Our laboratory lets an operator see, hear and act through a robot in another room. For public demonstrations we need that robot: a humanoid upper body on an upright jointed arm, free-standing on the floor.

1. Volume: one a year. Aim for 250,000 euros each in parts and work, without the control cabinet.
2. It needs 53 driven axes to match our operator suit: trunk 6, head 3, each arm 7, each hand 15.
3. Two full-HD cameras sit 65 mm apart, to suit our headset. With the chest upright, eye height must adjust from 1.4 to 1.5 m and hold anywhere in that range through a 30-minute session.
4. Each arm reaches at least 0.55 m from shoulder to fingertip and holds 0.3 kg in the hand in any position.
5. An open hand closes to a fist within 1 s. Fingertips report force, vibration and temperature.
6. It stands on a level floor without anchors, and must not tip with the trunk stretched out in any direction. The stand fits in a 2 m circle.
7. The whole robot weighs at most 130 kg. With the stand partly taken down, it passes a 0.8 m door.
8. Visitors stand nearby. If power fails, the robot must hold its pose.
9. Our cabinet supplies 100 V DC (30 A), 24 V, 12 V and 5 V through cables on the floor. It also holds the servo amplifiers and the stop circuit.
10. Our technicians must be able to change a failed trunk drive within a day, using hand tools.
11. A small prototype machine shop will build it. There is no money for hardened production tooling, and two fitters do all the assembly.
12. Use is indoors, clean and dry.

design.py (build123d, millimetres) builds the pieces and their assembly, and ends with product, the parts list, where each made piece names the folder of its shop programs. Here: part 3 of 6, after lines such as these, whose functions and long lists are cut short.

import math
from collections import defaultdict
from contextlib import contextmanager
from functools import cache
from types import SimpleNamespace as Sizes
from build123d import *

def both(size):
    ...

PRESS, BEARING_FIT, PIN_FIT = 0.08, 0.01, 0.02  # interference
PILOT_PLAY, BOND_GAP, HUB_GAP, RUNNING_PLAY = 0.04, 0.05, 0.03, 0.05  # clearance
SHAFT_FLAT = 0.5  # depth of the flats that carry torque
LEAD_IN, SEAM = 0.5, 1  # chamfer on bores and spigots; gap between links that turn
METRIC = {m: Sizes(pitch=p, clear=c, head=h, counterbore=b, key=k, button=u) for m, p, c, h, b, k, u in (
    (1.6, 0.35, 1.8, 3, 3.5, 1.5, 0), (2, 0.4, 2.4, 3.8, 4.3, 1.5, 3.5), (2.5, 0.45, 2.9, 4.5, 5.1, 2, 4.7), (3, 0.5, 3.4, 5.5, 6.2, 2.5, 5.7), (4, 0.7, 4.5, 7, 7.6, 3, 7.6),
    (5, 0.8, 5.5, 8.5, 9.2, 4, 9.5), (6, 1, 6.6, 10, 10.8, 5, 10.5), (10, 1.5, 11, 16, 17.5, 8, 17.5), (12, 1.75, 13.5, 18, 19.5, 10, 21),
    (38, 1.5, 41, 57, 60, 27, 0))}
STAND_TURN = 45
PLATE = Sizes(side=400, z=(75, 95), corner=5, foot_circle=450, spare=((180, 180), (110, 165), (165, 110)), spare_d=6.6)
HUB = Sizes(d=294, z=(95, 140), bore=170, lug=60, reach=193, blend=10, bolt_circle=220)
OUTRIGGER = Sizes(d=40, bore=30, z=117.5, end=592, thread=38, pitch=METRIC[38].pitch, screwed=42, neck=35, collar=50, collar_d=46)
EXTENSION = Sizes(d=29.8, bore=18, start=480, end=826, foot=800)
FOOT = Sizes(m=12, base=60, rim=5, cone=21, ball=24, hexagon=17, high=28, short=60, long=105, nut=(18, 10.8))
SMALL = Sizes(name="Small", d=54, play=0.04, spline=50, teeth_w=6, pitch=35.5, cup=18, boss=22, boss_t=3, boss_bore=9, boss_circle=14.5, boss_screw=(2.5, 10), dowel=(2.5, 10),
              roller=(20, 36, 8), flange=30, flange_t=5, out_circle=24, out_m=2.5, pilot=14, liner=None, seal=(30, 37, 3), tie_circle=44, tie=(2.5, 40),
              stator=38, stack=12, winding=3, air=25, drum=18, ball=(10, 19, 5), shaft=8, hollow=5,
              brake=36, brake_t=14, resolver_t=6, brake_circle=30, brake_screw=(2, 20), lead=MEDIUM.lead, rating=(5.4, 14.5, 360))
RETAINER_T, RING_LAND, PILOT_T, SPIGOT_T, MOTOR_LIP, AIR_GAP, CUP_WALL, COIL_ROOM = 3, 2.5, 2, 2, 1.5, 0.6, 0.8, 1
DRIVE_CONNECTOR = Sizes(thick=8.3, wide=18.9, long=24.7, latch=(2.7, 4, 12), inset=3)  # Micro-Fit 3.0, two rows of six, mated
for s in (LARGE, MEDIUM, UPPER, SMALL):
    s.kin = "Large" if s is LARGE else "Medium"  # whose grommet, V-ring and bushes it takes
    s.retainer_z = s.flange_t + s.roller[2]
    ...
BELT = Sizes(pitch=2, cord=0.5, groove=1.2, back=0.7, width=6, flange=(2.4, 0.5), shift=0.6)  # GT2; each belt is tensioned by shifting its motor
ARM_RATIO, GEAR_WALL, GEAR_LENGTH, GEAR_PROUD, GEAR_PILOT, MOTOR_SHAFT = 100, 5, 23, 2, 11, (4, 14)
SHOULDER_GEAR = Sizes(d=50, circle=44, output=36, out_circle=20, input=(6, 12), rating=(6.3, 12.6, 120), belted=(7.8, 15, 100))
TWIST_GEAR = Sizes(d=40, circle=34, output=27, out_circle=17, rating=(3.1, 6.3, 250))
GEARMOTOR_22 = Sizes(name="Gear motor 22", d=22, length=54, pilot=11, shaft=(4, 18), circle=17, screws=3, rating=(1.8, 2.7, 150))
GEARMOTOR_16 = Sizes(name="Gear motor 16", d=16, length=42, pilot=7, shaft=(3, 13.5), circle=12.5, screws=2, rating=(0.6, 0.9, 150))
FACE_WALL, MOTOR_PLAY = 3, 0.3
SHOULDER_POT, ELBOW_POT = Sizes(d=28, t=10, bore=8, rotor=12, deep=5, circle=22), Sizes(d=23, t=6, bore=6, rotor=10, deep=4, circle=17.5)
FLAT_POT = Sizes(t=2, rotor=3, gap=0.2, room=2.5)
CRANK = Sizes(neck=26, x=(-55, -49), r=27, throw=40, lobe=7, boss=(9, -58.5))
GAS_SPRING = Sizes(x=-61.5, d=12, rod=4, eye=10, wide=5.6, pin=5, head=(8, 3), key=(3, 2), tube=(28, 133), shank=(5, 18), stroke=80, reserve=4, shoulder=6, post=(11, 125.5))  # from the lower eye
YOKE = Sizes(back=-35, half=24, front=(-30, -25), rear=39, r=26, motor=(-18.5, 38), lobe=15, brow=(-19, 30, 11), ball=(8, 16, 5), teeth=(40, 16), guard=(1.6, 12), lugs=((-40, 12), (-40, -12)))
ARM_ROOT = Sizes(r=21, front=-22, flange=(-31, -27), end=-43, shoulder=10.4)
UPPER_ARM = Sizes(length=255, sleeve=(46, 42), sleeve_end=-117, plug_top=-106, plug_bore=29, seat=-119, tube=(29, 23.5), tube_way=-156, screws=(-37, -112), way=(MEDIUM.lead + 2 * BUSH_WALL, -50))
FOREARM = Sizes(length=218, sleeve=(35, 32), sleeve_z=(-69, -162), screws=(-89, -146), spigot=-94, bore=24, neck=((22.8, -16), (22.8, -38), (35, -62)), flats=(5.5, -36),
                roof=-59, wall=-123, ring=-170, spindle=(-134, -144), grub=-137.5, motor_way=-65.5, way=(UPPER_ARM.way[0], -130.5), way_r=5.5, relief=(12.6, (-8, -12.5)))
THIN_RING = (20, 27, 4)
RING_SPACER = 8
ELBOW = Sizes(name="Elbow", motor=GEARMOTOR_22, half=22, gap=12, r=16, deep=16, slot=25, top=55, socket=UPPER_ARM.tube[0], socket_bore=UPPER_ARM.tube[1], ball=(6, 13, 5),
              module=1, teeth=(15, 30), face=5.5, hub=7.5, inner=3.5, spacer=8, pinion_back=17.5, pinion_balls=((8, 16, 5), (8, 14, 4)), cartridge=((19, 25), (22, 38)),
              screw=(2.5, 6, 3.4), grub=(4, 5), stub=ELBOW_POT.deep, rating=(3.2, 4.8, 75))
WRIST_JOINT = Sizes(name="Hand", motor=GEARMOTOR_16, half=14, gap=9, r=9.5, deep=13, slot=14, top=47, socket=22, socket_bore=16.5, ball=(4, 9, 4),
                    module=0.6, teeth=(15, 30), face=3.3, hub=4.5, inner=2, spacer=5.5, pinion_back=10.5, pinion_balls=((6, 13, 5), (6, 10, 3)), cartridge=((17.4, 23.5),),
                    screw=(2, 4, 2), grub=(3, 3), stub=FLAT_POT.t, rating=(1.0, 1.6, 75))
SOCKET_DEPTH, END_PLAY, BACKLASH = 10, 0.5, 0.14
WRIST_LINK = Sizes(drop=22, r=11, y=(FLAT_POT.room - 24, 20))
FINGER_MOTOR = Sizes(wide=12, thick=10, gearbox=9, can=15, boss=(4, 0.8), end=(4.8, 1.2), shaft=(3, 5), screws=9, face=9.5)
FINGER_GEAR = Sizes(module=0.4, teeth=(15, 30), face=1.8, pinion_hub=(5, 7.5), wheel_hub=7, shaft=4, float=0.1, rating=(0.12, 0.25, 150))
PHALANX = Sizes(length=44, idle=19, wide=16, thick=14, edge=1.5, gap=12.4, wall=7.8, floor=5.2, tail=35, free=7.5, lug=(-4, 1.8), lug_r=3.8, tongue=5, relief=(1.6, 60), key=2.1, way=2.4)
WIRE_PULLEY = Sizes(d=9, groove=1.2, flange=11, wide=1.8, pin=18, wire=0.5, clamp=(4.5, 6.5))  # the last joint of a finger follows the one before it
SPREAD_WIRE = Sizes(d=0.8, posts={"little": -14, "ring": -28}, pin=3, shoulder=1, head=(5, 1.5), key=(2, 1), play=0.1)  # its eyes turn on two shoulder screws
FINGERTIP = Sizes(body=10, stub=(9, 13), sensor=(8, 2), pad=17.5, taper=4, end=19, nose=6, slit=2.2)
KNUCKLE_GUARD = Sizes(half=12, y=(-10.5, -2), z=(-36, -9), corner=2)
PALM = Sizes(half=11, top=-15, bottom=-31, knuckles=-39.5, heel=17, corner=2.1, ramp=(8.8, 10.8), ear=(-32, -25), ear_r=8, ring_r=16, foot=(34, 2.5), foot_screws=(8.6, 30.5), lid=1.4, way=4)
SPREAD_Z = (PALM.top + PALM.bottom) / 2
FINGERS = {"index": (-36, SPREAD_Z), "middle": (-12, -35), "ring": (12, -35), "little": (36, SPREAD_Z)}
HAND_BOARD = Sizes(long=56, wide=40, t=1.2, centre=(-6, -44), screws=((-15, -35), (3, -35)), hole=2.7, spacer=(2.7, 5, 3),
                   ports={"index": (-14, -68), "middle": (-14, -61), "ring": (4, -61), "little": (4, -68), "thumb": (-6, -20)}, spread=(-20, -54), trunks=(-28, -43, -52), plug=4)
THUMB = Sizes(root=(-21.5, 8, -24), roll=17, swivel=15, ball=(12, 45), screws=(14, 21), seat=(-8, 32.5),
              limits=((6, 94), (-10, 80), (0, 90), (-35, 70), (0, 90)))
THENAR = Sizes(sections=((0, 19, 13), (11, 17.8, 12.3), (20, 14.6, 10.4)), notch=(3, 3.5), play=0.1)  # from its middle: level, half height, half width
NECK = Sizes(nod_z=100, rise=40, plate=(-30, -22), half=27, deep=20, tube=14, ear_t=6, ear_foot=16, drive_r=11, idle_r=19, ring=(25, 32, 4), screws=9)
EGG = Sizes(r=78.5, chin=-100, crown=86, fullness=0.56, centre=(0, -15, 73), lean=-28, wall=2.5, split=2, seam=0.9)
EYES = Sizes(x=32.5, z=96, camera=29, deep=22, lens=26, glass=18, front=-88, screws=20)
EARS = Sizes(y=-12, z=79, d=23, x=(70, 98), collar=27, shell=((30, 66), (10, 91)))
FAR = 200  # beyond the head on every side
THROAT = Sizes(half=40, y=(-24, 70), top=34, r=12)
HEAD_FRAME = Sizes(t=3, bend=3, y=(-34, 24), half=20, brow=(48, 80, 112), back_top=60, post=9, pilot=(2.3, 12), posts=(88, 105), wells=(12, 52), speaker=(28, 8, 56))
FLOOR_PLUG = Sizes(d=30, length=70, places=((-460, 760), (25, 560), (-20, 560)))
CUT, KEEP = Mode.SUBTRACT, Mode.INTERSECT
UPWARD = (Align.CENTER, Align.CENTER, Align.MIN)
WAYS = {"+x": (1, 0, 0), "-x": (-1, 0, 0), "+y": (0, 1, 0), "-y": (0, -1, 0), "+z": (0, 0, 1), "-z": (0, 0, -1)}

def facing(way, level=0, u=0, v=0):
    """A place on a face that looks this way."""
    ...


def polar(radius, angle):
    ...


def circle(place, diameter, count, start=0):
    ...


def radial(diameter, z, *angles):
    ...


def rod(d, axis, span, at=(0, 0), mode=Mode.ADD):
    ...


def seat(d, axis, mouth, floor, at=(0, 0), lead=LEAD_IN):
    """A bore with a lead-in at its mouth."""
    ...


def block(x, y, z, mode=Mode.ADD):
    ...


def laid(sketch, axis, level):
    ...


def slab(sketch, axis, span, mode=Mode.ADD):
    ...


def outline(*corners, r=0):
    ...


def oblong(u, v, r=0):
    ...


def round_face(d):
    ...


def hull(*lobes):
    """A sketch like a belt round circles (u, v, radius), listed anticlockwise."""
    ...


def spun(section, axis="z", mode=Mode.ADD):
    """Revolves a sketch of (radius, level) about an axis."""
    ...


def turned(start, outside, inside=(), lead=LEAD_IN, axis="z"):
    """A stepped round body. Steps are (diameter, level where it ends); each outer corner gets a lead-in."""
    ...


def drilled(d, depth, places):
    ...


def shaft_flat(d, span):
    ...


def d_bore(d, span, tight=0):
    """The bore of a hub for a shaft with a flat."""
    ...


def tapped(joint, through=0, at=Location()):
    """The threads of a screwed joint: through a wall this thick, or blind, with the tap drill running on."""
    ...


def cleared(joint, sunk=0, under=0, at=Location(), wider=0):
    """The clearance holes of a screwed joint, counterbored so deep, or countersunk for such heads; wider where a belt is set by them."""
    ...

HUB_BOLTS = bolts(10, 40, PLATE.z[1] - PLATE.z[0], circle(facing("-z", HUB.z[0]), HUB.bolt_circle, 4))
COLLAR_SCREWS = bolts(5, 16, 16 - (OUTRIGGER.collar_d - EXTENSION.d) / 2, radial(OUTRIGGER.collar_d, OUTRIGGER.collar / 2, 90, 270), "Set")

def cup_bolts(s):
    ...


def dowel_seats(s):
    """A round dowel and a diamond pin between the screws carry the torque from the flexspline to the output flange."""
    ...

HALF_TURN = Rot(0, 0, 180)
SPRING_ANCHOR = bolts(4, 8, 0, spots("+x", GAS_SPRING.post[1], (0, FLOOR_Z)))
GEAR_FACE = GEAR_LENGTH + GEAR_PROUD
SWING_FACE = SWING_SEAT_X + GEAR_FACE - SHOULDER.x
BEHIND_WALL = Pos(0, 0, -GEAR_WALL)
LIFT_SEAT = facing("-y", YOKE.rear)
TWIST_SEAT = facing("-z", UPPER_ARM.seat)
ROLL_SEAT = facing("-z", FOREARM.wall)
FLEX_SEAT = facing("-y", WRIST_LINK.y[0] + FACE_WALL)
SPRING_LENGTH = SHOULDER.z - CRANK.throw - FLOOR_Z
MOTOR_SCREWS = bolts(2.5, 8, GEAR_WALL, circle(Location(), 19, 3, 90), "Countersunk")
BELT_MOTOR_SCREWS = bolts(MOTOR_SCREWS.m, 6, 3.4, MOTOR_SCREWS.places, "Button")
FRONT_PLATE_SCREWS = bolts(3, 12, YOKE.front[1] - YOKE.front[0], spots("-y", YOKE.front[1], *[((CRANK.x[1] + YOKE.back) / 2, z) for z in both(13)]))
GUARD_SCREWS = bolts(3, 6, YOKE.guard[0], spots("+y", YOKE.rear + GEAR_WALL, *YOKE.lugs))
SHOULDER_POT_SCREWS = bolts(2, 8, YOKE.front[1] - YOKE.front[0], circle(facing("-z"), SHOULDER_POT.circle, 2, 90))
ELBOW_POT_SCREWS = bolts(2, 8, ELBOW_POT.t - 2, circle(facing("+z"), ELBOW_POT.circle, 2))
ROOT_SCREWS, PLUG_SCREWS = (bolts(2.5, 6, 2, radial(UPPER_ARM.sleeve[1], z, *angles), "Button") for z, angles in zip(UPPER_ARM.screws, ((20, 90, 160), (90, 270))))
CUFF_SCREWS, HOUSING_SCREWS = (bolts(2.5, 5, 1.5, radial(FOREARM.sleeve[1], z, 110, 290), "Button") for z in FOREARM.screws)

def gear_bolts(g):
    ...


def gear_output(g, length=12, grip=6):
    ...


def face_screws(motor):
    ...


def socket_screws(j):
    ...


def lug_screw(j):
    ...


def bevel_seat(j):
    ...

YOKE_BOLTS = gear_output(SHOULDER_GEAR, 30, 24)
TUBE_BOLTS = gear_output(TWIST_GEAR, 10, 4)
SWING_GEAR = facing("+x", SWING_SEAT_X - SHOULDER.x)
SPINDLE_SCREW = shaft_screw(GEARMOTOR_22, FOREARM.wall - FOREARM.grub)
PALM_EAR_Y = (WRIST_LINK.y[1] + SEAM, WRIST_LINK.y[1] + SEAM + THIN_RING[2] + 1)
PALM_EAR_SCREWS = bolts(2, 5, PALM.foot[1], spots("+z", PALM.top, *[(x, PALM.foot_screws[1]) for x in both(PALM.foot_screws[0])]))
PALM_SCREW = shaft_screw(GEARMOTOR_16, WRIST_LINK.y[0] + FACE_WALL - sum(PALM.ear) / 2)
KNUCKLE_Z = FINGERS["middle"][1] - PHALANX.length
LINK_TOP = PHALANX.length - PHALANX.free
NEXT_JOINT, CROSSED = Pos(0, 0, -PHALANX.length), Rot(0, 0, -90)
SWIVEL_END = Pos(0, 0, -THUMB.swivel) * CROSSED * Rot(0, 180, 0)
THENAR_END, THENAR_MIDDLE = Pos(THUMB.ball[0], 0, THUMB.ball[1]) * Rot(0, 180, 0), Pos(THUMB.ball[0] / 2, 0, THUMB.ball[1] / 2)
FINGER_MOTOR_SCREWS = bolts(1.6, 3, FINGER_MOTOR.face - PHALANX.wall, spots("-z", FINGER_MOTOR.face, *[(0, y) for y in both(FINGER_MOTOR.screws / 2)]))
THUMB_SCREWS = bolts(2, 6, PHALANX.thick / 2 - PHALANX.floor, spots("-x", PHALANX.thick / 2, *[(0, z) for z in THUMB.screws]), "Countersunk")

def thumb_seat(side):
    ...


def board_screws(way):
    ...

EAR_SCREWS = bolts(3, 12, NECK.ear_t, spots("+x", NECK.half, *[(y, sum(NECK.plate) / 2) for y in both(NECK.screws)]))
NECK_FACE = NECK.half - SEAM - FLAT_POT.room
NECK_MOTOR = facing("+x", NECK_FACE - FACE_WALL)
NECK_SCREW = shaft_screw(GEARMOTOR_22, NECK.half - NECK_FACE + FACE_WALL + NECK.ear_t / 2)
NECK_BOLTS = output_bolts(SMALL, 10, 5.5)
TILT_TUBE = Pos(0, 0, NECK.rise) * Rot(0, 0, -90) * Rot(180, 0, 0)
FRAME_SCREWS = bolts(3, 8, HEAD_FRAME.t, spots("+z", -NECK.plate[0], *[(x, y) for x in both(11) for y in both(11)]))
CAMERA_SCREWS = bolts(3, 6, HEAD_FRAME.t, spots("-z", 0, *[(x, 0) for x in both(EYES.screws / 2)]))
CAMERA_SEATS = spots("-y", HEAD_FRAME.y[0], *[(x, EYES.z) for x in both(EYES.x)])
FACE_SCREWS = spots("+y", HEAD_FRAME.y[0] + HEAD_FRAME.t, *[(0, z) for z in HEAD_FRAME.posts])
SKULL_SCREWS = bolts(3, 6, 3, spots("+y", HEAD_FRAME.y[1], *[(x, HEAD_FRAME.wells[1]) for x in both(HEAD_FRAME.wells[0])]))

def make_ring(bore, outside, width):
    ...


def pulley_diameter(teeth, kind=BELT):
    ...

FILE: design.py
def make_pot_case(pot):
    with BuildPart() as case:
        turned(0, [(pot.d, pot.t)], lead=1)
        rod(pot.rotor + 0.4, "z", (0, pot.deep + 0.5), mode=CUT)
        if pot is ELBOW_POT:
            cleared(ELBOW_POT_SCREWS, sunk=pot.t)
        else:
            tapped(SHOULDER_POT_SCREWS)
    return case.part


def make_pot_wiper(pot):
    with BuildPart() as wiper:
        spun(oblong((pot.bore / 2, pot.rotor / 2), (0.5, pot.deep)))
    return wiper.part


def make_flat_pot_case(pot):
    return make_ring(pot.bore + FLAT_POT.rotor + 2 * FLAT_POT.gap, pot.d, FLAT_POT.t)


def make_flat_pot_wiper(pot):
    span = (FLAT_POT.gap, FLAT_POT.t - FLAT_POT.gap)
    with BuildPart() as wiper:
        rod(pot.bore + FLAT_POT.rotor, "z", span)
        if pot.flat:
            d_bore(pot.bore, span, -BOND_GAP)
        else:
            rod(pot.bore + BOND_GAP, "z", span, mode=CUT)
    return wiper.part


def bevel_body(j, wheel, back, heel=None):
    """A straight bevel gear with its apex at the origin; its back has the radius heel."""
    teeth, mate = j.teeth[::-1] if wheel else j.teeth
    m, slope = j.module, math.atan2(teeth, mate)
    cone = m * math.hypot(teeth, mate) / 2
    small = 1 - j.face / cone
    along, outward = Vector(math.sin(slope), 0, math.cos(slope)), Vector(math.cos(slope), 0, -math.sin(slope))
    flank = [(-1.5, 1.15), (0, 0.785), (0.9, 0.42)] if wheel else [(-1.5, 0.8), (-0.5, 0.86), (0, 0.785), (0.5, 0.6), (0.9, 0.38)]  # height and half thickness, in modules
    corners = [along * cone + outward * (h * m) + Vector(0, side * (t - BACKLASH / 2) * m, 0) for side in (1, -1) for h, t in flank[::side]]
    root = along * cone - outward * (1.25 * m)
    with BuildPart() as tooth:
        loft([Face(Wire.make_polygon([c * k for c in corners])) for k in (small + 0.01, 0.99)])
    spun(outline((0, root.Z * small), (root.X * small, root.Z * small), (root.X, root.Z), (heel or 0.8 * root.X, back), (0, back)))
    with PolarLocations(0, teeth, 180 / teeth - 90 if wheel else 180):
        add(tooth.part)


def make_bevel(j, wheel):
    journal, end, back = j.pinion_balls[0][0], j.cartridge[-1][1] - SEAM, j.gap - END_PLAY
    with BuildPart() as gear:
        if wheel:
            bevel_body(j, wheel, back)
            rod(j.ball[0] + 3, "z", (j.inner, back))
            d_bore(j.ball[0], (0, back))
        else:  # the motor's shaft slides into the journal, and gives it only torque
            bevel_body(j, wheel, j.pinion_back, journal / 2 + 0.8)
            rod(journal + BEARING_FIT, "z", (j.pinion_back, end))
            d_bore(j.motor.shaft[0], (j.pinion_back, end), -HUB_GAP)
    return gear.part


def make_pinion_cartridge(j):
    (_, wide, front), (_, narrow, _), top = *j.pinion_balls, j.cartridge[-1][1]
    with BuildPart() as cartridge:
        turned(j.pinion_back, [(d - BOND_GAP, z) for d, z in j.cartridge], [(wide - BEARING_FIT, j.pinion_back + front), (narrow - BEARING_FIT, top - SEAM), (narrow - 1.5, top)], lead=0.3)
    return cartridge.part


def make_wheel_spacer(j):
    return make_ring(j.ball[0] + 2 * RUNNING_PLAY, j.spacer, j.half - j.ball[2] - j.gap + END_PLAY)


def make_joint_shaft(j):
    length = 2 * j.half + j.stub
    with BuildPart() as shaft:
        turned(0, [(j.ball[0] + BEARING_FIT, length)], lead=0.3)
        shaft_flat(j.ball[0], (0, length))
    return shaft.part


def gas_spring_eye(z, shank_end):
    g = GAS_SPRING
    rod(g.shank[0], "z", (z, shank_end))
    rod(g.eye, "x", both(g.wide / 2), (0, z))
    rod(g.pin + 0.1, "x", both(g.wide), (0, z), CUT)


def make_gas_spring_tube():
    """The tube is on top, so that the oil lies on the rod's seal."""
    g = GAS_SPRING
    with BuildPart() as tube:
        rod(g.d, "z", g.tube)
        fillet(tube.edges().sort_by(Axis.Z)[-1], g.d / 4)
        gas_spring_eye(SPRING_LENGTH, g.tube[1])
        rod(g.rod + 0.1, "z", (g.tube[0], g.tube[0] + g.stroke + g.eye + g.reserve), mode=CUT)
    return tube.part


def make_gas_spring_rod():
    g = GAS_SPRING
    with BuildPart() as piston:
        rod(g.rod, "z", (g.shank[1], g.tube[0] + g.stroke + g.eye))
    return piston.part


def make_gas_spring_eye():
    with BuildPart() as eye:
        gas_spring_eye(0, GAS_SPRING.shank[1])
    return eye.part


def make_shoulder_screw(g, joint):
    with BuildPart() as screw:
        turned(-joint.length, [(joint.m, 0), (g.pin, g.shoulder), (g.head[0], g.shoulder + g.head[1])], lead=0)
        with BuildSketch(Plane.XY.offset(g.shoulder + g.head[1])):
            RegularPolygon(g.key[0] / 2, 6, major_radius=False)
        extrude(amount=-g.key[1], mode=CUT)
    return screw.part


def shoulder_screw_thread(joint):
    return [{"male": True, "d": joint.m, "pitch": METRIC[joint.m].pitch, "from": [0, 0, 0], "to": [0, 0, -joint.length]}]


# ================================================================ Arms
def gear_seat(g, at, wall=GEAR_WALL):
    drilled(GEAR_PILOT, GEAR_WALL, [at])
    tapped(gear_bolts(g), through=wall, at=at)


def motor_seat(motor, at, depth):
    drilled(motor.d + MOTOR_PLAY, depth, [at])
    drilled(motor.pilot, FACE_WALL, [at * Pos(0, 0, FACE_WALL)])
    cleared(face_screws(motor), at=at)


def shaft_seat(motor, screw, at, span, reach):
    """The reamed hole for a gear motor's shaft, and the thread for its set screw out to reach."""
    drilled(motor.shaft[0] + PIN_FIT, span[1] - span[0], [at * Pos(0, 0, span[1])])
    drilled(screw.m, reach, [at * facing("+x", reach, 0, screw.places[0].position.Z)])


def make_shoulder_crank():
    c, pilot = CRANK, GEAR_PILOT - PILOT_PLAY
    with BuildPart() as crank:
        turned(SWING_FACE - PILOT_T, [(pilot, SWING_FACE), (c.neck, c.x[1]), (pilot, c.x[1] + PILOT_T)], lead=0, axis="x")
        slab(hull((0, 0, c.r), (0, -c.throw, c.lobe)), "x", c.x)
        rod(c.boss[0], "x", (c.boss[1], c.x[0]), (0, -c.throw))
        rod(SPRING_ANCHOR.m, "x", (c.boss[1], c.x[1]), (0, -c.throw), CUT)
        cleared(YOKE_BOLTS, at=SWING_GEAR)
    return crank.part


def yoke_outline(lobe):
    return hull((0, 0, YOKE.r), lobe, (CRANK.x[1], YOKE.half, 0), (CRANK.x[1], -YOKE.half, 0))


def make_shoulder_yoke(side):
    y, motor = YOKE, facing("+y", YOKE.rear, *YOKE.motor)
    with BuildPart() as yoke:
        block((CRANK.x[1], y.back), (y.front[1], y.rear), both(y.half))
        slab(yoke_outline((*y.motor, y.lobe)), "y", (y.rear, y.rear + GEAR_WALL))
        seat(GEAR_PILOT, "x", CRANK.x[1], y.back)
        cleared(YOKE_BOLTS, sunk=y.half, at=SWING_GEAR)
        gear_seat(SHOULDER_GEAR, LIFT_SEAT)
        rod(GEAR_PILOT + 2 * BELT.shift, "y", (y.rear, y.rear + GEAR_WALL), y.motor, CUT)
        cleared(BELT_MOTOR_SCREWS, sunk=GEAR_WALL, at=motor, wider=BELT.shift)
        tapped(FRONT_PLATE_SCREWS)
        tapped(GUARD_SCREWS)
        if side < 0:
            mirror(about=Plane.YZ, mode=Mode.REPLACE)
    return yoke.part


def make_shoulder_plate():
    with BuildPart() as plate:
        slab(yoke_outline(YOKE.brow), "y", YOKE.front)
        rod(YOKE.ball[1] - BEARING_FIT, "y", YOKE.front, mode=CUT)
        cleared(FRONT_PLATE_SCREWS)
        cleared(SHOULDER_POT_SCREWS, at=facing("-y", YOKE.front[0]))
    return plate.part


def make_belt_guard(side):
    (wall, high), y = YOKE.guard, YOKE.rear + GEAR_WALL
    round_belt = lambda more: hull((0, 0, pulley_diameter(YOKE.teeth[0]) / 2 + more), (*YOKE.motor, pulley_diameter(YOKE.teeth[1]) / 2 + more))
    with BuildPart() as guard:
        slab(round_belt(2 + wall), "y", (y, y + high))
        slab(hull((0, 0, 5), (*YOKE.motor, 5), *[(*lug, 5) for lug in YOKE.lugs]), "y", (y, y + wall))
        slab(round_belt(2), "y", (y, y + high - wall), CUT)
        cleared(GUARD_SCREWS)
        if side < 0:
            mirror(about=Plane.YZ, mode=Mode.REPLACE)
    return guard.part


def make_arm_root():
    a, face = ARM_ROOT, YOKE.rear - GEAR_FACE
    with BuildPart() as root:
        slab(hull((0, 0, a.r), (-a.r, a.flange[1], 0), (a.r, a.flange[1], 0)), "y", (a.front, face))
        rod(GEAR_PILOT - PILOT_PLAY, "y", (face, face + PILOT_T))
        rod(a.shoulder, "y", (YOKE.front[1], a.front))
        turned(YOKE.front[0] - SHOULDER_POT.deep, [(YOKE.ball[0] + BEARING_FIT, 0)], axis="y")
        turned(a.end, [(UPPER_ARM.sleeve[1] - PILOT_PLAY, a.flange[1])])
        rod(UPPER_ARM.sleeve[0], "z", a.flange)
        cleared(gear_output(SHOULDER_GEAR), sunk=face - a.front, at=LIFT_SEAT)
        tapped(ROOT_SCREWS)
    return root.part


def make_upper_sleeve():
    u, top = UPPER_ARM, ARM_ROOT.flange[0]
    with BuildPart() as sleeve:
        turned(u.sleeve_end, [(u.sleeve[0], top)], [(u.sleeve[1], top)], lead=0.3)
        cleared(ROOT_SCREWS, under=1)
        cleared(PLUG_SCREWS, under=1)
        rod(u.way[0], "y", (0, u.sleeve[0]), (0, u.way[1]), CUT)
    return sleeve.part


def make_twist_plug():
    u = UPPER_ARM
    with BuildPart() as plug:
        turned(u.seat, [(u.sleeve[0] - 1, u.sleeve_end), (u.sleeve[1] - PILOT_PLAY, u.plug_top)], [(GEAR_PILOT, u.seat + GEAR_WALL), (u.plug_bore, u.plug_top)], lead=0.3)
        tapped(gear_bolts(TWIST_GEAR), at=TWIST_SEAT)
        cleared(MOTOR_SCREWS, at=TWIST_SEAT * BEHIND_WALL)
        tapped(PLUG_SCREWS, through=u.sleeve[1] / 4)
    return plug.part


def make_elbow_tube():
    u, face, end = UPPER_ARM, UPPER_ARM.seat - GEAR_FACE, ELBOW.top - SOCKET_DEPTH - UPPER_ARM.length
    with BuildPart() as tube:
        turned(end, [(u.tube[0] - PILOT_PLAY, face), (GEAR_PILOT - PILOT_PLAY, face + PILOT_T)], [(u.tube[1], face - TUBE_BOLTS.grip), (0, face + PILOT_T)])
        cleared(TUBE_BOLTS, at=TWIST_SEAT)
        tapped(socket_screws(ELBOW), through=u.tube[0] / 4, at=Pos(0, 0, -u.length))
        rod(u.way[0], "y", (0, u.tube[0]), (0, u.tube_way), CUT)
    return tube.part


def make_bevel_fork(j):
    bore, outside, width = j.ball
    with BuildPart() as fork:
        knee = [(j.deep, j.slot, 0)] if j.deep > j.r else []
        slab(hull((0, 0, j.r), *knee, (j.deep, j.top, 0), (-j.deep, j.top, 0), *[(-y, z, r) for y, z, r in knee]), "x", both(j.half))
        block(both(j.gap), both(j.deep), (-j.r, j.slot), CUT)
        rod(outside - 2, "x", both(j.half), mode=CUT)
        for side in (1, -1):
            seat(outside - BEARING_FIT, "x", side * j.half, side * (j.half - width), lead=0.3)
        seat(j.socket, "z", j.top, j.top - SOCKET_DEPTH)
        rod(j.cartridge[-1][0], "z", (j.slot, j.cartridge[-1][1]), mode=CUT)
        motor_seat(j.motor, bevel_seat(j), j.top)
        cleared(socket_screws(j), sunk=j.half, under=1)
        if j is ELBOW:
            tapped(ELBOW_POT_SCREWS, at=facing("+x", j.half))
    return fork.part


def driven_lug(j, thick, foot):
    """The lug on a bevel joint's shaft, beside the wheel, with a set screw on the shaft's flat."""
    wheel = j.module * (j.teeth[1] + 2) / 2 + 1
    slab(hull((0, 0, j.hub), (-thick, foot, 0), (thick, foot, 0)), "x", both(j.gap - END_PLAY))
    block((-j.gap, -j.inner), both(j.hub), (-wheel, j.hub), CUT)
    rod(j.ball[0] - PIN_FIT, "x", both(j.gap), mode=CUT)
    tapped(lug_screw(j), through=j.hub)


def forearm_blank():
    f = FOREARM
    with BuildPart() as blank:
        spun(outline((0, ELBOW.hub), (f.neck[0][0] / 2, ELBOW.hub), *[(d / 2, z) for d, z in f.neck[1:]], (f.sleeve[0] / 2, f.sleeve_z[0]), (0, f.sleeve_z[0])))
        turned(f.spigot, [(f.sleeve[1] - PILOT_PLAY, f.neck[-1][1])])
        rod(f.bore, "z", (f.spigot, f.roof), mode=CUT)
    return blank.part


def make_forearm_root():
    f, (thick, flats_end) = FOREARM, FOREARM.flats
    with BuildPart() as root:
        rod(f.sleeve[0], "z", (f.spigot, f.neck[0][1]))
        for side in (1, -1):
            block(both(f.sleeve[0]), (side * thick, side * f.sleeve[0]), (flats_end, 0), CUT)
        driven_lug(ELBOW, thick, f.neck[0][1])
        rod(f.relief[0], "x", both(ELBOW.gap), f.relief[1], CUT)  # clears the pinion at full bend
        add(forearm_blank(), mode=KEEP)
        tapped(CUFF_SCREWS, through=f.bore / 3)
        rod(f.way[0], "y", (0, f.sleeve[0]), (0, f.motor_way), CUT)
    return root.part


def make_forearm_sleeve():
    f = FOREARM
    with BuildPart() as sleeve:
        turned(f.sleeve_z[1], [(f.sleeve[0], f.sleeve_z[0])], [(f.sleeve[1], f.sleeve_z[0])], lead=0.3)
        cleared(CUFF_SCREWS, under=1)
        cleared(HOUSING_SCREWS, under=1)
        rod(f.way[0], "y", (0, f.sleeve[0]), (0, f.way[1]), CUT)
    return sleeve.part


def make_roll_housing():
    f, seats = FOREARM, FOREARM.ring + 2 * THIN_RING[2] + RING_SPACER
    with BuildPart() as housing:
        turned(f.ring, [(f.sleeve[0], f.sleeve_z[1]), (f.sleeve[1] - PILOT_PLAY, f.wall)],
               [(THIN_RING[1] - BEARING_FIT, seats), (f.bore, f.wall - FACE_WALL), (0, f.wall)], lead=0.3)
        rod(GEARMOTOR_22.pilot, "z", (seats, f.wall), mode=CUT)
        cleared(face_screws(GEARMOTOR_22), at=ROLL_SEAT)
        tapped(HOUSING_SCREWS, through=f.bore / 3)
        rod(f.way[0], "y", (0, f.sleeve[0]), (0, f.way[1]), CUT)
        rod(METRIC[4].clear, "x", (0, f.sleeve[0]), (0, f.grub), CUT)  # lets the key reach the set screw
    return housing.part


def make_roll_spindle():
    f, j, (top, roof) = FOREARM, WRIST_JOINT, FOREARM.spindle
    with BuildPart() as spindle:
        turned(j.top - SOCKET_DEPTH - f.length, [(j.socket - PILOT_PLAY, f.ring), (THIN_RING[0] - BOND_GAP, top)], [(j.socket_bore, roof), (0, top)], lead=0.3)
        seat(GEARMOTOR_22.shaft[0] + PIN_FIT, "z", top, f.ring, lead=0.3)
        drilled(SPINDLE_SCREW.m, THIN_RING[0] / 2, radial(THIN_RING[0] + 1, f.grub, 0))
        tapped(socket_screws(j), through=j.socket / 4, at=Pos(0, 0, -f.length))
        rod(f.way[0], "z", f.spindle, (0, -f.way_r), CUT)
    return spindle.part


def make_ring_spacer():
    with BuildPart() as ring:
        turned(0, [(THIN_RING[1] - 0.2, RING_SPACER)], [(FOREARM.bore, RING_SPACER)], lead=0.3)
    return ring.part


def make_wrist_link():
    w, j = WRIST_LINK, WRIST_JOINT
    with BuildPart() as link:
        slab(hull((0, -w.drop, w.r), (w.r, w.r - w.drop, 0), (-w.r, w.r - w.drop, 0)), "y", w.y)
        rod(THIN_RING[0] + BEARING_FIT, "y", (w.y[1], w.y[1] + SEAM + THIN_RING[2]), (0, -w.drop))
        driven_lug(j, j.hub, w.r - w.drop)
        motor_seat(GEARMOTOR_16, Pos(0, 0, -w.drop) * FLEX_SEAT, 2 * GEARMOTOR_16.length)
    return link.part

# ================================================================ Hands
def make_finger_motor_can():
    m = FINGER_MOTOR
    tail = m.face + m.gearbox + m.can
    with BuildPart() as can:
        block(both(m.thick / 2), both(m.wide / 2), (m.face, m.face + m.gearbox))
        slab(round_face(m.wide) & oblong(both(m.thick / 2), both(m.wide)), "z", (m.face + m.gearbox, tail))
        rod(m.boss[0], "z", (m.face - m.boss[1], m.face))
        rod(m.end[0], "z", (tail, tail + m.end[1]))
        rod(m.shaft[0] + RUNNING_PLAY, "z", (0, m.face + m.gearbox / 2), mode=CUT)
        tapped(FINGER_MOTOR_SCREWS, through=2)
    return can.part


def make_finger_motor_shaft():
    m, (d, length) = FINGER_MOTOR, FINGER_MOTOR.shaft
    with BuildPart() as shaft:
        rod(d, "z", (m.face - length, m.face + m.gearbox / 2 - FINGER_GEAR.float))
        shaft_flat(d, (m.face - length, m.face - m.boss[1]))
    return shaft.part


def make_finger_pinion():
    hub, back = FINGER_GEAR.pinion_hub
    with BuildPart() as pinion:
        bevel_body(FINGER_GEAR, False, back, hub / 2)
        d_bore(FINGER_MOTOR.shaft[0], (0, back), -HUB_GAP)
    return pinion.part


def make_finger_wheel():
    g, span = FINGER_GEAR, (PHALANX.lug[1], PHALANX.gap / 2 - FINGER_GEAR.float)
    with BuildPart() as wheel:
        bevel_body(g, True, sum(span) / 2)
        rod(g.wheel_hub, "z", span)
        d_bore(g.shaft, span, -HUB_GAP)
    return wheel.part


def make_finger_shaft(length):
    with BuildPart() as shaft:
        turned(0, [(FINGER_GEAR.shaft, length)], lead=0.2)
        shaft_flat(FINGER_GEAR.shaft, (0, length))
    return shaft.part


def make_finger_spacer():
    g = FINGER_GEAR
    return make_ring(g.shaft + 2 * RUNNING_PLAY, g.wheel_hub, PHALANX.gap / 2 - g.float - PHALANX.lug[1])


@cache
def finger_lug():
    """The lug that a link is driven by, beside the wheel. The flat of its D bore runs out into two reliefs, so that a cutter can make it."""
    p, d = PHALANX, FINGER_GEAR.shaft + HUB_GAP
    flat, reach = FINGER_GEAR.shaft / 2 - SHAFT_FLAT + HUB_GAP, math.sqrt(SHAFT_FLAT * (d - SHAFT_FLAT))
    with BuildPart() as lug:
        slab(hull((0, 0, p.lug_r), (-p.lug_r, -p.free, 0), (p.lug_r, -p.free, 0)), "y", p.lug)
        slab(round_face(d) - oblong((flat, d), both(d)), "y", p.lug, CUT)
        slab(hull(*[(flat - p.key / 2, z, p.key / 2) for z in both(reach)]), "y", p.lug, CUT)
    return lug.part


@cache
def finger_fork(top, fit=RUNNING_PLAY):
    """Two ears round a joint, and the link's body up to top."""
    p, r = PHALANX, PHALANX.thick / 2
    with BuildPart() as fork:
        slab(hull((0, 0, r), (r, top, 0), (-r, top, 0)), "y", both(p.wide / 2))
        block(both(r), both(p.gap / 2), (-r, p.wall), CUT)
        rod(FINGER_GEAR.shaft + fit, "y", both(p.wide), mode=CUT)
    return fork.part


@cache
def motor_room(corner=PHALANX.relief[0]):
    """The pocket of a finger motor, open toward -x, with a slot for its boss. The front corners are relieved for the square gearbox."""
    p, m, span = PHALANX, FINGER_MOTOR, (-PALM.half, PHALANX.floor)
    (inward, behind), boss = polar(corner - RUNNING_PLAY, p.relief[1]), m.boss[0] / 2 + RUNNING_PLAY
    with BuildPart() as room:
        slab(oblong(both(p.gap / 2), (m.face, p.tail), corner), "x", span)
        block((span[0], boss), both(boss), (p.wall, m.face))
        for side in (1, -1):
            rod(2 * corner, "x", span, (side * (m.wide / 2 - inward), m.face + behind))
            rod(METRIC[FINGER_MOTOR_SCREWS.m].clear, "z", (p.wall, m.face + corner), (0, side * m.screws / 2))
    return room.part


def lidded_drive(top=LINK_TOP, at=Location(), corner=PHALANX.relief[0]):
    """A fork with its motor pocket, whose rim is let down for the lid."""
    p = PHALANX
    with BuildPart() as body:
        add(finger_fork(top))
        add(motor_room(corner), mode=CUT)
        block((-p.thick, -p.floor), both(p.wide), (FINGER_MOTOR.face, top), CUT)
    add(at * body.part)


def finger_lead_way(at):
    drilled(PHALANX.way, PHALANX.thick / 2, [at * facing("+x", PHALANX.thick / 2, 0, PHALANX.tail - PHALANX.way / 2 - 0.1)])


def round_back():
    """Rounds the two long edges of a link's back."""
    p = PHALANX
    slab(oblong((-p.thick, p.thick / 2), both(p.wide / 2), p.edge), "z", both(2 * p.length), KEEP)


def spread_joint(finger, side=1):
    """The root of a finger that spreads, the sense in which it turns outward, and the place of a drive whose motor lies toward the palm's middle."""
    root, sense = Pos(0, *FINGERS[finger]) * Rot(0, 0, -90 * side), side if FINGERS[finger][0] > 0 else -side
    return root, sense, root * Rot(0, 90 * sense, 0)


def spread_room():
    """A motor in the palm goes in from the back, its shaft through a slot in the ear."""
    m = FINGER_MOTOR
    with BuildPart() as room:
        add(motor_room(PALM.corner))
        slab(hull(*[(0, z, m.boss[0] / 2 + RUNNING_PLAY) for z in (m.face - m.shaft[1] + 1, m.face)]), "x", (-PALM.half, 0))
    return room.part


def make_palm(side):
    p, f, (ring, pivot), (edge, _) = PALM, PHALANX, FINGERS["ring"], FINGERS["little"]
    middle, flank, slot = Pos(0, FINGERS["middle"][0], KNUCKLE_Z), FINGERS["middle"][0] - f.wide / 2, (f.lug[0] - 2 * FINGER_GEAR.float, f.gap / 2)
    high, low = ((thumb_seat(1) * Pos(f.thick / 2, y, 0)).position for y in both(f.wide / 2))
    clear = SPREAD_Z - f.thick / 2
    ramp = lambda way: [(way * (edge - y), z) for y, z in ((0, SPREAD_Z), (0, clear), *zip(p.ramp, (clear, p.bottom)))]
    with BuildPart() as palm:
        slab(hull(*[(y, (p.top + clear) / 2, (p.top - clear) / 2) for y in both(edge)]), "x", both(p.half))
        slab(outline(*ramp(-1), (flank, p.bottom), (flank, p.knuckles), (p.heel, p.knuckles), (p.heel, p.bottom), *ramp(1)[::-1], r=p.corner), "x", both(p.half))
        slab(hull((0, 0, p.ear_r), (-p.half, p.top, 0), (p.half, p.top, 0)), "y", (p.ear[0], 0))
        slab(oblong((p.ear[1], edge), (p.top, p.ring_r), p.corner), "x", both(p.half), CUT)
        slab(outline((high.X, high.Z), (low.X, low.Z), (THUMB.seat[0], low.Z), (THUMB.seat[0], high.Z)), "y", (p.heel, THUMB.seat[1]))
        lidded_drive(p.knuckles - KNUCKLE_Z, middle, p.corner)
        block((-f.floor, f.thick / 2), (flank, flank + p.corner), (p.knuckles, p.knuckles + p.corner))
        finger_lead_way(middle)
        for finger in ("index", "little"):
            add(spread_joint(finger)[2] * CROSSED * spread_room(), mode=CUT)
        for gap in ((-2 * edge, p.ear[0]), (edge - f.wall, 2 * edge)):
            block(both(f.gap / 2), gap, (p.bottom, p.top), CUT)
        slab(oblong(both(f.gap / 2), (p.knuckles, p.top), p.corner), "y", (p.ear[0], f.wall - edge), CUT)
        block((-f.floor, p.half), both(edge - f.tail + p.corner), [SPREAD_Z + z for z in both(f.gap / 2)], CUT)
        slab(hull(*[(sum(slot) / 2, y, (slot[1] - slot[0]) / 2) for y in (ring - f.free, edge)]), "z", (p.knuckles, p.bottom), CUT)
        for finger in ("index", "ring", "little"):
            rod(FINGER_GEAR.shaft + RUNNING_PLAY, "x", both(p.half), FINGERS[finger], CUT)
        shaft_seat(GEARMOTOR_16, PALM_SCREW, FLEX_SEAT, (FACE_WALL, GEARMOTOR_16.shaft[1]), p.half)
        tapped(PALM_EAR_SCREWS)
        tapped(board_screws("+x"))
        tapped(THUMB_SCREWS, at=thumb_seat(1))
        if side < 0:
            mirror(about=Plane.YZ, mode=Mode.REPLACE)
    return palm.part


def make_palm_ear():
    p = PALM
    with BuildPart() as ear:
        slab(hull((0, 0, p.ring_r), *[(x, p.top, 0) for x in both(p.half)]), "y", PALM_EAR_Y)
        block(both(p.half), (PALM_EAR_Y[1], p.foot[0]), (p.top, p.top + p.foot[1]))
        seat(THIN_RING[1] + BOND_GAP, "y", PALM_EAR_Y[0], PALM_EAR_Y[0] + THIN_RING[2], lead=0.3)
        rod(FOREARM.bore, "y", PALM_EAR_Y, mode=CUT)
        cleared(PALM_EAR_SCREWS)
    return ear.part


def make_palm_lid():
    p = PALM
    with BuildPart() as lid:
        slab(oblong(both(p.top - SPREAD_Z), both(FINGERS["little"][0] - PHALANX.wall), p.corner), "z", (0, p.lid))
        rod(p.way, "z", (0, p.lid), mode=CUT)
    return lid.part


def make_phalanx():
    (x, z), p = WIRE_PULLEY.clamp, PHALANX
    with BuildPart() as link:
        lidded_drive(at=NEXT_JOINT)
        add(finger_lug())
        round_back()
        finger_lead_way(NEXT_JOINT)
        rod(2, "y", both(p.wide), (x, z - p.length), CUT)
    return link.part


def make_knuckle():
    """The first link of a digit, whose two joints are square to each other. A screw in its back takes the spread wire."""
    with BuildPart() as link:
        lidded_drive(at=NEXT_JOINT)
        add(CROSSED * finger_lug())
        round_back()
        finger_lead_way(NEXT_JOINT)
        for z in SPREAD_WIRE.posts.values():
            rod(2, "x", (0, PHALANX.thick), (0, z), CUT)
    return link.part


def make_finger_lid():
    p = PHALANX
    with BuildPart() as lid:  # keeps dust out of the open gearbox, and is the face that the link grips with
        slab(oblong((-p.thick / 2, 0), both(p.wide / 2), p.edge), "z", (FINGER_MOTOR.face + THENAR.play, LINK_TOP))
        block((-p.floor, 0), both(p.wide), (0, LINK_TOP), CUT)
    return lid.part


def make_idle_phalanx():
    p = PHALANX
    with BuildPart() as link:
        add(finger_lug())
        block(both(p.thick / 2), both(p.wide / 2), (p.free - p.idle, -p.free))
        slab(hull((0, -p.idle, p.tongue), (p.tongue, p.free - p.idle, 0), (-p.tongue, p.free - p.idle, 0)), "y", both(p.gap / 2 - FINGER_GEAR.float))
        round_back()
        rod(FINGER_GEAR.shaft + RUNNING_PLAY, "y", both(p.wide), (0, -p.idle), CUT)
    return link.part


def make_wire_pulley():
    w = WIRE_PULLEY
    with BuildPart() as pulley:
        turned(0, [(w.d, w.groove), (w.flange, w.wide)], [(FINGER_GEAR.shaft + 2 * RUNNING_PLAY, w.wide)], lead=0)
    return pulley.part


def make_fingertip():
    t, (x, z) = FINGERTIP, WIRE_PULLEY.clamp
    with BuildPart() as tip:
        add(Rot(180, 0, 0) * finger_fork(t.body, -PIN_FIT))
        rod(t.stub[0], "z", (-t.stub[1], -t.body))
        round_back()
        rod(2, "y", both(PHALANX.wide), (x, -z), CUT)
    return tip.part


def make_thumb_tip():
    t, p = FINGERTIP, PHALANX
    with BuildPart() as tip:
        add(finger_lug())
        block(both(p.thick / 2), both(p.wide / 2), (-t.body, -p.free))
        rod(t.stub[0], "z", (-t.stub[1], -t.body))
        round_back()
    return tip.part


def pad_socket(mode):
    """The room for stub and sensor, with a slit for the sensor's leads."""
    t = FINGERTIP
    span = (-t.stub[1] - t.sensor[1], -t.body)
    rod(t.stub[0] + BOND_GAP, "z", span, mode=mode)
    extrude(facing("-z", span[1]) * oblong((0, t.pad / 2 + 1), both(t.slit / 2)), span[1] - span[0], taper=t.taper, mode=mode)


def make_finger_pad():
    t = FINGERTIP
    with BuildPart() as pad:
        extrude(laid(round_face(t.pad), "z", -t.body), t.end - t.body, dir=WAYS["-z"])
        draft(pad.faces().filter_by(GeomType.CYLINDER), Plane((0, 0, -t.body), z_dir=WAYS["-z"]), t.taper)
        fillet(pad.edges().sort_by(Axis.Z)[0], t.nose)
        pad_socket(CUT)
    return pad.part


def make_thumb_root():
    with BuildPart() as root:
        lidded_drive()
        cleared(THUMB_SCREWS)
        rod(PHALANX.way, "z", (PHALANX.tail, LINK_TOP), (PHALANX.floor - PHALANX.way / 2 - 0.3, 0), CUT)
    return root.part


def make_thumb_swivel():
    with BuildPart() as swivel:
        add([finger_lug(), SWIVEL_END * finger_lug()])
    return swivel.part


def make_thenar_frame():
    """The ball of the thumb: two drives back to back, whose forks look opposite ways."""
    with BuildPart() as frame:
        add([end * finger_fork(LINK_TOP) for end in (Location(), THENAR_END)])
        add([end * motor_room() for end in (Location(), THENAR_END)], mode=CUT)
        for end in (Location(), THENAR_END):
            extrude(end * laid(oblong(both(PHALANX.wide), (FINGER_MOTOR.face, LINK_TOP)), "x", -PHALANX.floor), -PHALANX.floor, mode=CUT)
    return frame.part


def make_thenar_shell():
    """It goes over the frame from outside, and is the lid of both pockets."""
    t, p = THENAR, PHALANX
    lid, side = THUMB.ball[1] / 2 - FINGER_MOTOR.face - t.play, p.wide / 2
    with BuildPart() as shell:
        for z, high, wide in [(-z, *rest) for z, *rest in t.sections[:0:-1]] + list(t.sections):
            with BuildSketch(Plane.XY.offset(z)):
                Ellipse(high, wide)
        loft()
        block(both(THUMB.ball[0] / 2 + p.floor + t.play), both(side), both(lid), CUT)
        block(both(p.length), (-p.length, -side), both(p.length), CUT)
        for end in (1, -1):
            block(both(p.length), both(side), (end * lid, end * p.length), CUT)
            block(both(p.length), both(t.notch[0] / 2), (end * (lid - t.notch[1]), end * lid), CUT)
    return shell.part


def make_knuckle_guard():
    g, p = KNUCKLE_GUARD, PHALANX
    with BuildPart() as guard:
        slab(oblong(both(g.half), g.y, g.corner), "z", g.z)
        block(both(p.thick / 2 + 0.2), both(p.wide / 2), g.z, CUT)
    return guard.part


def hand_board_holes():
    return [(z - HAND_BOARD.centre[1], HAND_BOARD.centre[0] - y) for y, z in HAND_BOARD.screws]


def make_hand_board():
    with BuildPart() as board:
        with BuildSketch():
            Rectangle(HAND_BOARD.long, HAND_BOARD.wide)
            with Locations(*hand_board_holes()):
                Circle(HAND_BOARD.hole / 2, mode=CUT)
        extrude(amount=HAND_BOARD.t)
    return board.part


# ================================================================ Neck and head
def ear_plate():
    slab(oblong(both(NECK.half), both(NECK.deep), 3), "z", NECK.plate)
    for side in (Location(), HALF_TURN):
        tapped(EAR_SCREWS, at=side)


def make_neck_plate():
    with BuildPart() as plate:
        ear_plate()
        turned(NECK.plate[0] - PILOT_T, [(SMALL.pilot - PILOT_PLAY, NECK.plate[0] + PILOT_T)])
        cleared(NECK_BOLTS, sunk=NECK.ear_t, at=facing("-z", NECK.plate[0]))
    return plate.part


def make_head_plate():
    with BuildPart() as plate:
        ear_plate()
        tapped(FRAME_SCREWS, through=NECK.plate[1] - NECK.plate[0], at=Rot(180, 0, 0))
    return plate.part


def neck_ear(r):
    slab(hull((0, 0, r), (-NECK.ear_foot, NECK.plate[0], 0), (NECK.ear_foot, NECK.plate[0], 0)), "x", (NECK.half, NECK.half + NECK.ear_t))
    cleared(EAR_SCREWS)


def make_drive_ear():
    with BuildPart() as ear:
        neck_ear(NECK.drive_r)
        shaft_seat(GEARMOTOR_22, NECK_SCREW, NECK_MOTOR, (FACE_WALL, GEARMOTOR_22.shaft[1]), NECK.drive_r)
    return ear.part


def make_bearing_ear():
    with BuildPart() as ear:
        neck_ear(NECK.idle_r)
        seat(NECK.ring[1] - BEARING_FIT, "x", NECK.half, NECK.half + NECK.ring[2], lead=0.3)
        rod(NECK.ring[1] - 3, "x", (NECK.half, NECK.half + NECK.ear_t), mode=CUT)
    return ear.part


def make_neck_gimbal():
    n, r = NECK, NECK.tube
    with BuildPart() as tube:
        slab(hull((0, 0, r), (r, r, 0), (-r, r, 0)), "x", (SEAM - n.half, NECK_FACE))
        rod(n.ring[0] + 1.5, "x", (-n.half, 0))
        turned(-n.half - n.ring[2], [(n.ring[0] + BEARING_FIT, 0)], lead=0.3, axis="x")
        motor_seat(GEARMOTOR_22, NECK_MOTOR, GEARMOTOR_22.length)
    with BuildPart() as gimbal:
        block(both(r), both(r), (r, n.rise - r))
        with Locations(Location(), TILT_TUBE):
            add(tube.part)
    return gimbal.part


def frame_face():
    """The camera frame as seen from the front: a stem with a brow across it."""
    h, (wide, low, top) = HEAD_FRAME, HEAD_FRAME.brow
    half = [(h.half, 0), (h.half, low - 14), (wide, low), (wide, top)]
    return outline(*half, *[(-x, z) for x, z in half[::-1]], r=4)


def make_camera_frame():
    h, (front, rear), floor = HEAD_FRAME, HEAD_FRAME.y, -NECK.plate[0]
    with BuildPart() as frame:
        slab(oblong(h.y, (floor, 2 * h.brow[2]), h.bend + h.t), "x", both(2 * h.brow[0]))
        slab(oblong((front + h.t, rear - h.t), (floor + h.t, 3 * h.brow[2]), h.bend), "x", both(2 * h.brow[0]), CUT)
        slab(frame_face(), "y", (front - 1, rear + 1), KEEP)
        block(both(h.brow[0]), (0, rear), (h.back_top, h.brow[2]), CUT)
        cleared(FRAME_SCREWS)
        for place in CAMERA_SEATS:
            cleared(CAMERA_SCREWS, at=place)
            drilled(EYES.screws / 2 - 1, h.t, [place])
        drilled(METRIC[3].clear, h.t, FACE_SCREWS)
        tapped(SKULL_SCREWS, through=h.t)
    return frame.part


def egg_section(inset):
    r, chin, crown, k = EGG.r - inset, EGG.chin + inset, EGG.crown - inset, EGG.fullness
    with BuildSketch() as section:
        with BuildLine():
            for z in (chin, crown):
                Bezier((0, z), (k * r, z), (r, k * z), (r, 0))
            Line((0, crown), (0, chin))
        make_face()
    return section.sketch


def egg(section, way):
    """The head's shape, with its chin forward, for the shell on one side."""
    with BuildPart() as body:
        spun(section)
    return Pos(*EGG.centre) * Rot(EGG.lean, 0, 0) * Rot(0, 0, -90 * way) * body.part


def head_half(way):
    """The shell on one side of the split, opened for the neck."""
    add(egg(egg_section(0) - egg_section(EGG.wall), way))
    block(both(FAR), (EGG.split, -way * FAR), both(FAR), CUT)
    slab(oblong(both(THROAT.half), THROAT.y, THROAT.r), "z", (-FAR, THROAT.top), CUT)


def make_face_shell():
    h = HEAD_FRAME
    with BuildPart() as bosses:
        for z in h.posts:
            rod(h.post, "y", (-FAR, h.y[0]), (0, z))
        with Locations(*[facing(way, WAYS[way][0] * EARS.x[0], EARS.y, EARS.z) for way in ("+x", "-x")]):
            Cone(EARS.collar / 2, EARS.collar, EARS.collar / 2, align=UPWARD)
        add(egg(egg_section(EGG.wall / 2), -1), mode=KEEP)
        block(both(FAR), (EGG.split, FAR), both(FAR), CUT)
    with BuildPart() as shell:
        head_half(-1)
        add(bosses.part)
        for x in both(EYES.x):  # a seam runs down the face through each eye
            plane = Plane.YZ.offset(x - EGG.seam / 2)
            floor = section(egg(egg_section(EGG.seam), -1), plane, mode=Mode.PRIVATE)
            extrude(laid(oblong(both(FAR), both(FAR)), "x", x - EGG.seam / 2) - floor, EGG.seam, dir=WAYS["+x"], mode=CUT)
            rod(EYES.lens + 1, "y", (-FAR, h.y[0]), (x, EYES.z), CUT)
        rod(EARS.d + 0.3, "x", both(FAR), (EARS.y, EARS.z), CUT)
        drilled(h.pilot[0], h.pilot[1], FACE_SCREWS)
    return shell.part


def make_skull_shell():
    h, ((base, near), (tip, end)) = HEAD_FRAME, EARS.shell
    inside = egg(egg_section(EGG.wall / 2), 1)
    with BuildPart() as wells:
        for x in both(h.wells[0]):
            rod(h.post + 2, "y", (h.y[1], FAR), (x, h.wells[1]))
        add(inside, mode=KEEP)
    with BuildPart() as ears:
        with Locations(*[facing(way, WAYS[way][0] * near, EGG.split - 3, EARS.z) for way in ("+x", "-x")]):
            Cone(base, tip, end - near, align=UPWARD)
        block(both(FAR), (-FAR, EGG.split + 1), both(FAR), CUT)
        add(inside, mode=CUT)
    with BuildPart() as shell:
        head_half(1)
        add(wells.part)
        add(ears.part)
        cleared(SKULL_SCREWS, sunk=FAR)
    return shell.part


def make_camera():
    e, front = EYES, HEAD_FRAME.y[0] - EYES.front
    with BuildPart() as camera:
        slab(oblong(both(e.camera / 2), both(e.camera / 2), 3), "z", (0, e.deep))
        turned(e.deep, [(e.lens - 4, e.deep + 8), (e.lens, front)], lead=1)  # C mount, 1 inch x 32
        with Locations((0, 0, front - 3)):
            Cone(e.glass / 2 - 2, e.lens / 2 - 2, 3, align=UPWARD, mode=CUT)
        with Locations((0, 0, front - 0.5 - e.glass / 2)):
            Sphere(e.glass / 2)
        tapped(CAMERA_SCREWS)
    return camera.part


def make_microphone():
    with BuildPart() as microphone:
        rod(EARS.d, "z", (0, EARS.x[1] - EARS.x[0]))
        fillet(microphone.edges().sort_by(Axis.Z)[-1], 5)
    return microphone.part


def make_speaker():
    d, t, _ = HEAD_FRAME.speaker
    with BuildPart() as speaker:
        spun(outline((0, 0), (d / 2, 0), (d / 2, t), (d / 2 - 2, t), (0, t - 1.5)))
    return speaker.part


def make_tapping_screw():
    with BuildPart() as screw:
        spun(outline((0, -9.5), (0.3, -9.5), (1.45, -7.2), (1.45, 0), (2.75, 0), (2.75, 1.4), (1.8, 2.4), (0, 2.4)))
    return screw.part


# ================================================================ Cables
def make_floor_plug():
    with BuildPart() as plug:
        turned(0, [(FLOOR_PLUG.d - 6, FLOOR_PLUG.length / 3), (FLOOR_PLUG.d, FLOOR_PLUG.length)], [(0, FLOOR_PLUG.length - 10), (FLOOR_PLUG.d - 4, FLOOR_PLUG.length)], lead=1)
    return plug.part


# ================================================================ Where each copy stands, and how it gets there
PLACES, BODIES = defaultdict(list), defaultdict(list)
JOINS, JOINTS, DRIVES, COUPLES, LOOPS, CABLES, TOOLS, ORDER = ([] for _ in range(8))
BENCHES = [ORDER]
FRAMES, FINGER_DRIVES = {}, {}


def heading(place, way):
    return [round(c, 6) for c in (place * Pos(WAYS.get(way, way))).position - place.position]


def position(place, *at):
    return [round(c, 4) for c in (place * Pos(*at) if at else place).position]


def copy(piece, place, body):
    PLACES[piece].append(place)
    BODIES[body].append(f"{piece}-{len(PLACES[piece])}")
    return BODIES[body][-1]


def step(copies, place, way, travel):
    BENCHES[-1].append({"put": list(copies), "from": heading(place, way), "travel": travel})


def put(piece, place, body, way, travel, **joins):
    """One copy comes from a way of its own coordinates; press=other or glue=other names what holds it."""
    name = copy(piece, place, body)
    step([name], place, way, travel)
    JOINS.extend([name, other, how] for how, other in joins.items())
    return name


def put_unit(unit, place, way, travel, **parts):
    """A bought unit goes in as one; each of its parts is given the body that carries it."""
    names = [copy(f"{unit} {part}", place, body) for part, body in parts.items()]
    step(names, place, way, travel)
    return names


def press(*pairs):
    JOINS.extend([a, b, "press"] for a, b in pairs)


def bond(*pairs):
    JOINS.extend([a, b, "glue"] for a, b in pairs)


def wind_belt(piece, place, body):
    """A belt is wound on over the plain pulley while its motor stands slack."""
    BENCHES[-1].append({"put": [copy(piece, place, body)], "in_place": "wound"})
    return BODIES[body][-1]


def fasten(joint, frame, body, reach=0, singly=False):
    """Drives the screws of a joint, one step for each direction or for each screw."""
    ways = defaultdict(list)
    for k, place in enumerate(joint.places):
        head = frame * place * Pos(0, 0, joint.grip)
        ways[k if singly else tuple(round(c, 3) + 0 for c in heading(head, "+z"))].append((copy(f"{joint.kind} screw M{joint.m}x{joint.length}", head, body), head))
    for screws in ways.values():
        step([name for name, _ in screws], screws[0][1], "+z", joint.length + reach + 2)


@contextmanager
def aside(name, place, way, travel):
    """What is put inside this block is built on the bench, and then goes in as one."""
    BENCHES.append([])
    yield
    steps = BENCHES.pop()
    BENCHES[-1].append({"group": name, "steps": steps})
    step(["@" + name], place, way, travel)


def hinge(name, on, moves, frame, way, limits=None, angle=0):
    """Lists a hinge whose limits count from the straight robot, and gives the frame of the body that it moves."""
    JOINTS.append({"name": name, "type": "hinge", "on": on, "moves": moves, "at": position(frame), "axis": heading(frame, way)})
    if limits:
        JOINTS[-1]["range"] = [limit - angle for limit in limits]
    FRAMES[moves] = frame * Location((0, 0, 0), WAYS[way], angle)
    return FRAMES[moves]


def drive(joint, by, rating, **more):
    DRIVES.append({"joint": joint, "by": list(by), "rated": rating[0], "peak": rating[1], "speed": rating[2], **more})


def fit_foot(piece, place, under):
    with aside(f"{piece.lower()} {len(PLACES[piece]) + 1}", place, "-z", 40):
        put(piece, place, "stand", "-z", 20)
        put("Lock nut", place * Pos(0, 0, under - FOOT.nut[1]), "stand", "+z", 50)


def build_stand():
    stand = FRAMES["stand"] = Rot(0, 0, STAND_TURN)
    put("Stand plate", stand, "stand", "+z", 100)
    put("Stand hub", stand, "stand", "+z", 60)
    fasten(HUB_BOLTS, stand, "stand")
    for place in circle(stand, PLATE.foot_circle, 4, 45):
        fit_foot("Plate foot", place, PLATE.z[0])
    for turn in (0, 90, 180, 270):
        leg = stand * Rot(0, 0, turn)
        tube = put("Outrigger", leg * facing("+x", HUB.reach, 0, OUTRIGGER.z), "stand", "+z", 50)
        collar = leg * facing("+x", OUTRIGGER.end - OUTRIGGER.collar, 0, OUTRIGGER.z)
        put("Outrigger collar", collar, "stand", "+z", 60, press=tube)
        extension = put("Outrigger extension", leg * facing("+x", EXTENSION.start, 0, OUTRIGGER.z), "stand", "+z", 130)
        fasten(COLLAR_SCREWS, collar, "stand")
        fit_foot("Outrigger foot", leg * Pos(EXTENSION.foot, 0, 0), OUTRIGGER.z - EXTENSION.d / 2)
        put("Tube stopper", leg * facing("+x", EXTENSION.end, 0, OUTRIGGER.z), "stand", "+z", 20, press=extension)
    return stand * Pos(0, 0, HUB.z[1])


def build_gear(s, at, fixed, output, angle, housing=None, seal_ring=None):
    """Output bearing, seal, flexspline and circular spline, with the output turned by angle. Gives the output flange and the flexspline."""
    posed = at * Rot(0, 0, angle)
    flange = put(f"{s.name} output flange", posed, output, "+z", 40)
    dowels = [copy(f"{kind} {s.dowel[0]}x{s.dowel[1]}", posed * place * Pos(0, 0, -s.dowel[1]), output) for kind, place in zip(("Dowel", "Diamond pin"), dowel_seats(s))]
    step(dowels, at, "+z", s.dowel[1] + 2)
    inner, _ = put_unit(f"{s.name} output bearing", at * Pos(0, 0, s.flange_t), "+z", 40, inner=output, outer=fixed)
    press((inner, flange), *[(dowel, flange) for dowel in dowels])
    put(housing or f"{s.name} bearing housing", at, fixed, "+z", 50)
    put(f"{s.name} bearing retainer", posed, output, "+z", s.case_z)
    cup = put(f"{s.name} flexspline", posed, output, "+z", s.case_z)
    fasten(cup_bolts(s), posed, output, s.cup)
    put(f"{s.name} circular spline", at, fixed, "+z", 30)
    ring = put(seal_ring or f"{s.name} seal ring", at, fixed, "-z", 20)
    put(f"{s.name} lip seal", at * Pos(0, 0, SEAM), fixed, "-z", 20, press=ring)
    return flange, cup


def connector_seat(s):
    x = DRIVE_CONNECTOR.inset - s.brake_circle / 2
    return facing("-z", s.case_z, x) if s is SMALL else facing("+z", s.tail_z, x)


def fit_connector(s, at, fixed):
    carrier = f"{s.name} {'motor case' if s is SMALL else 'resolver stator'}"
    put("Drive connector", at * connector_seat(s), fixed, "+z", 10, glue=f"{carrier}-{len(PLACES[carrier])}")
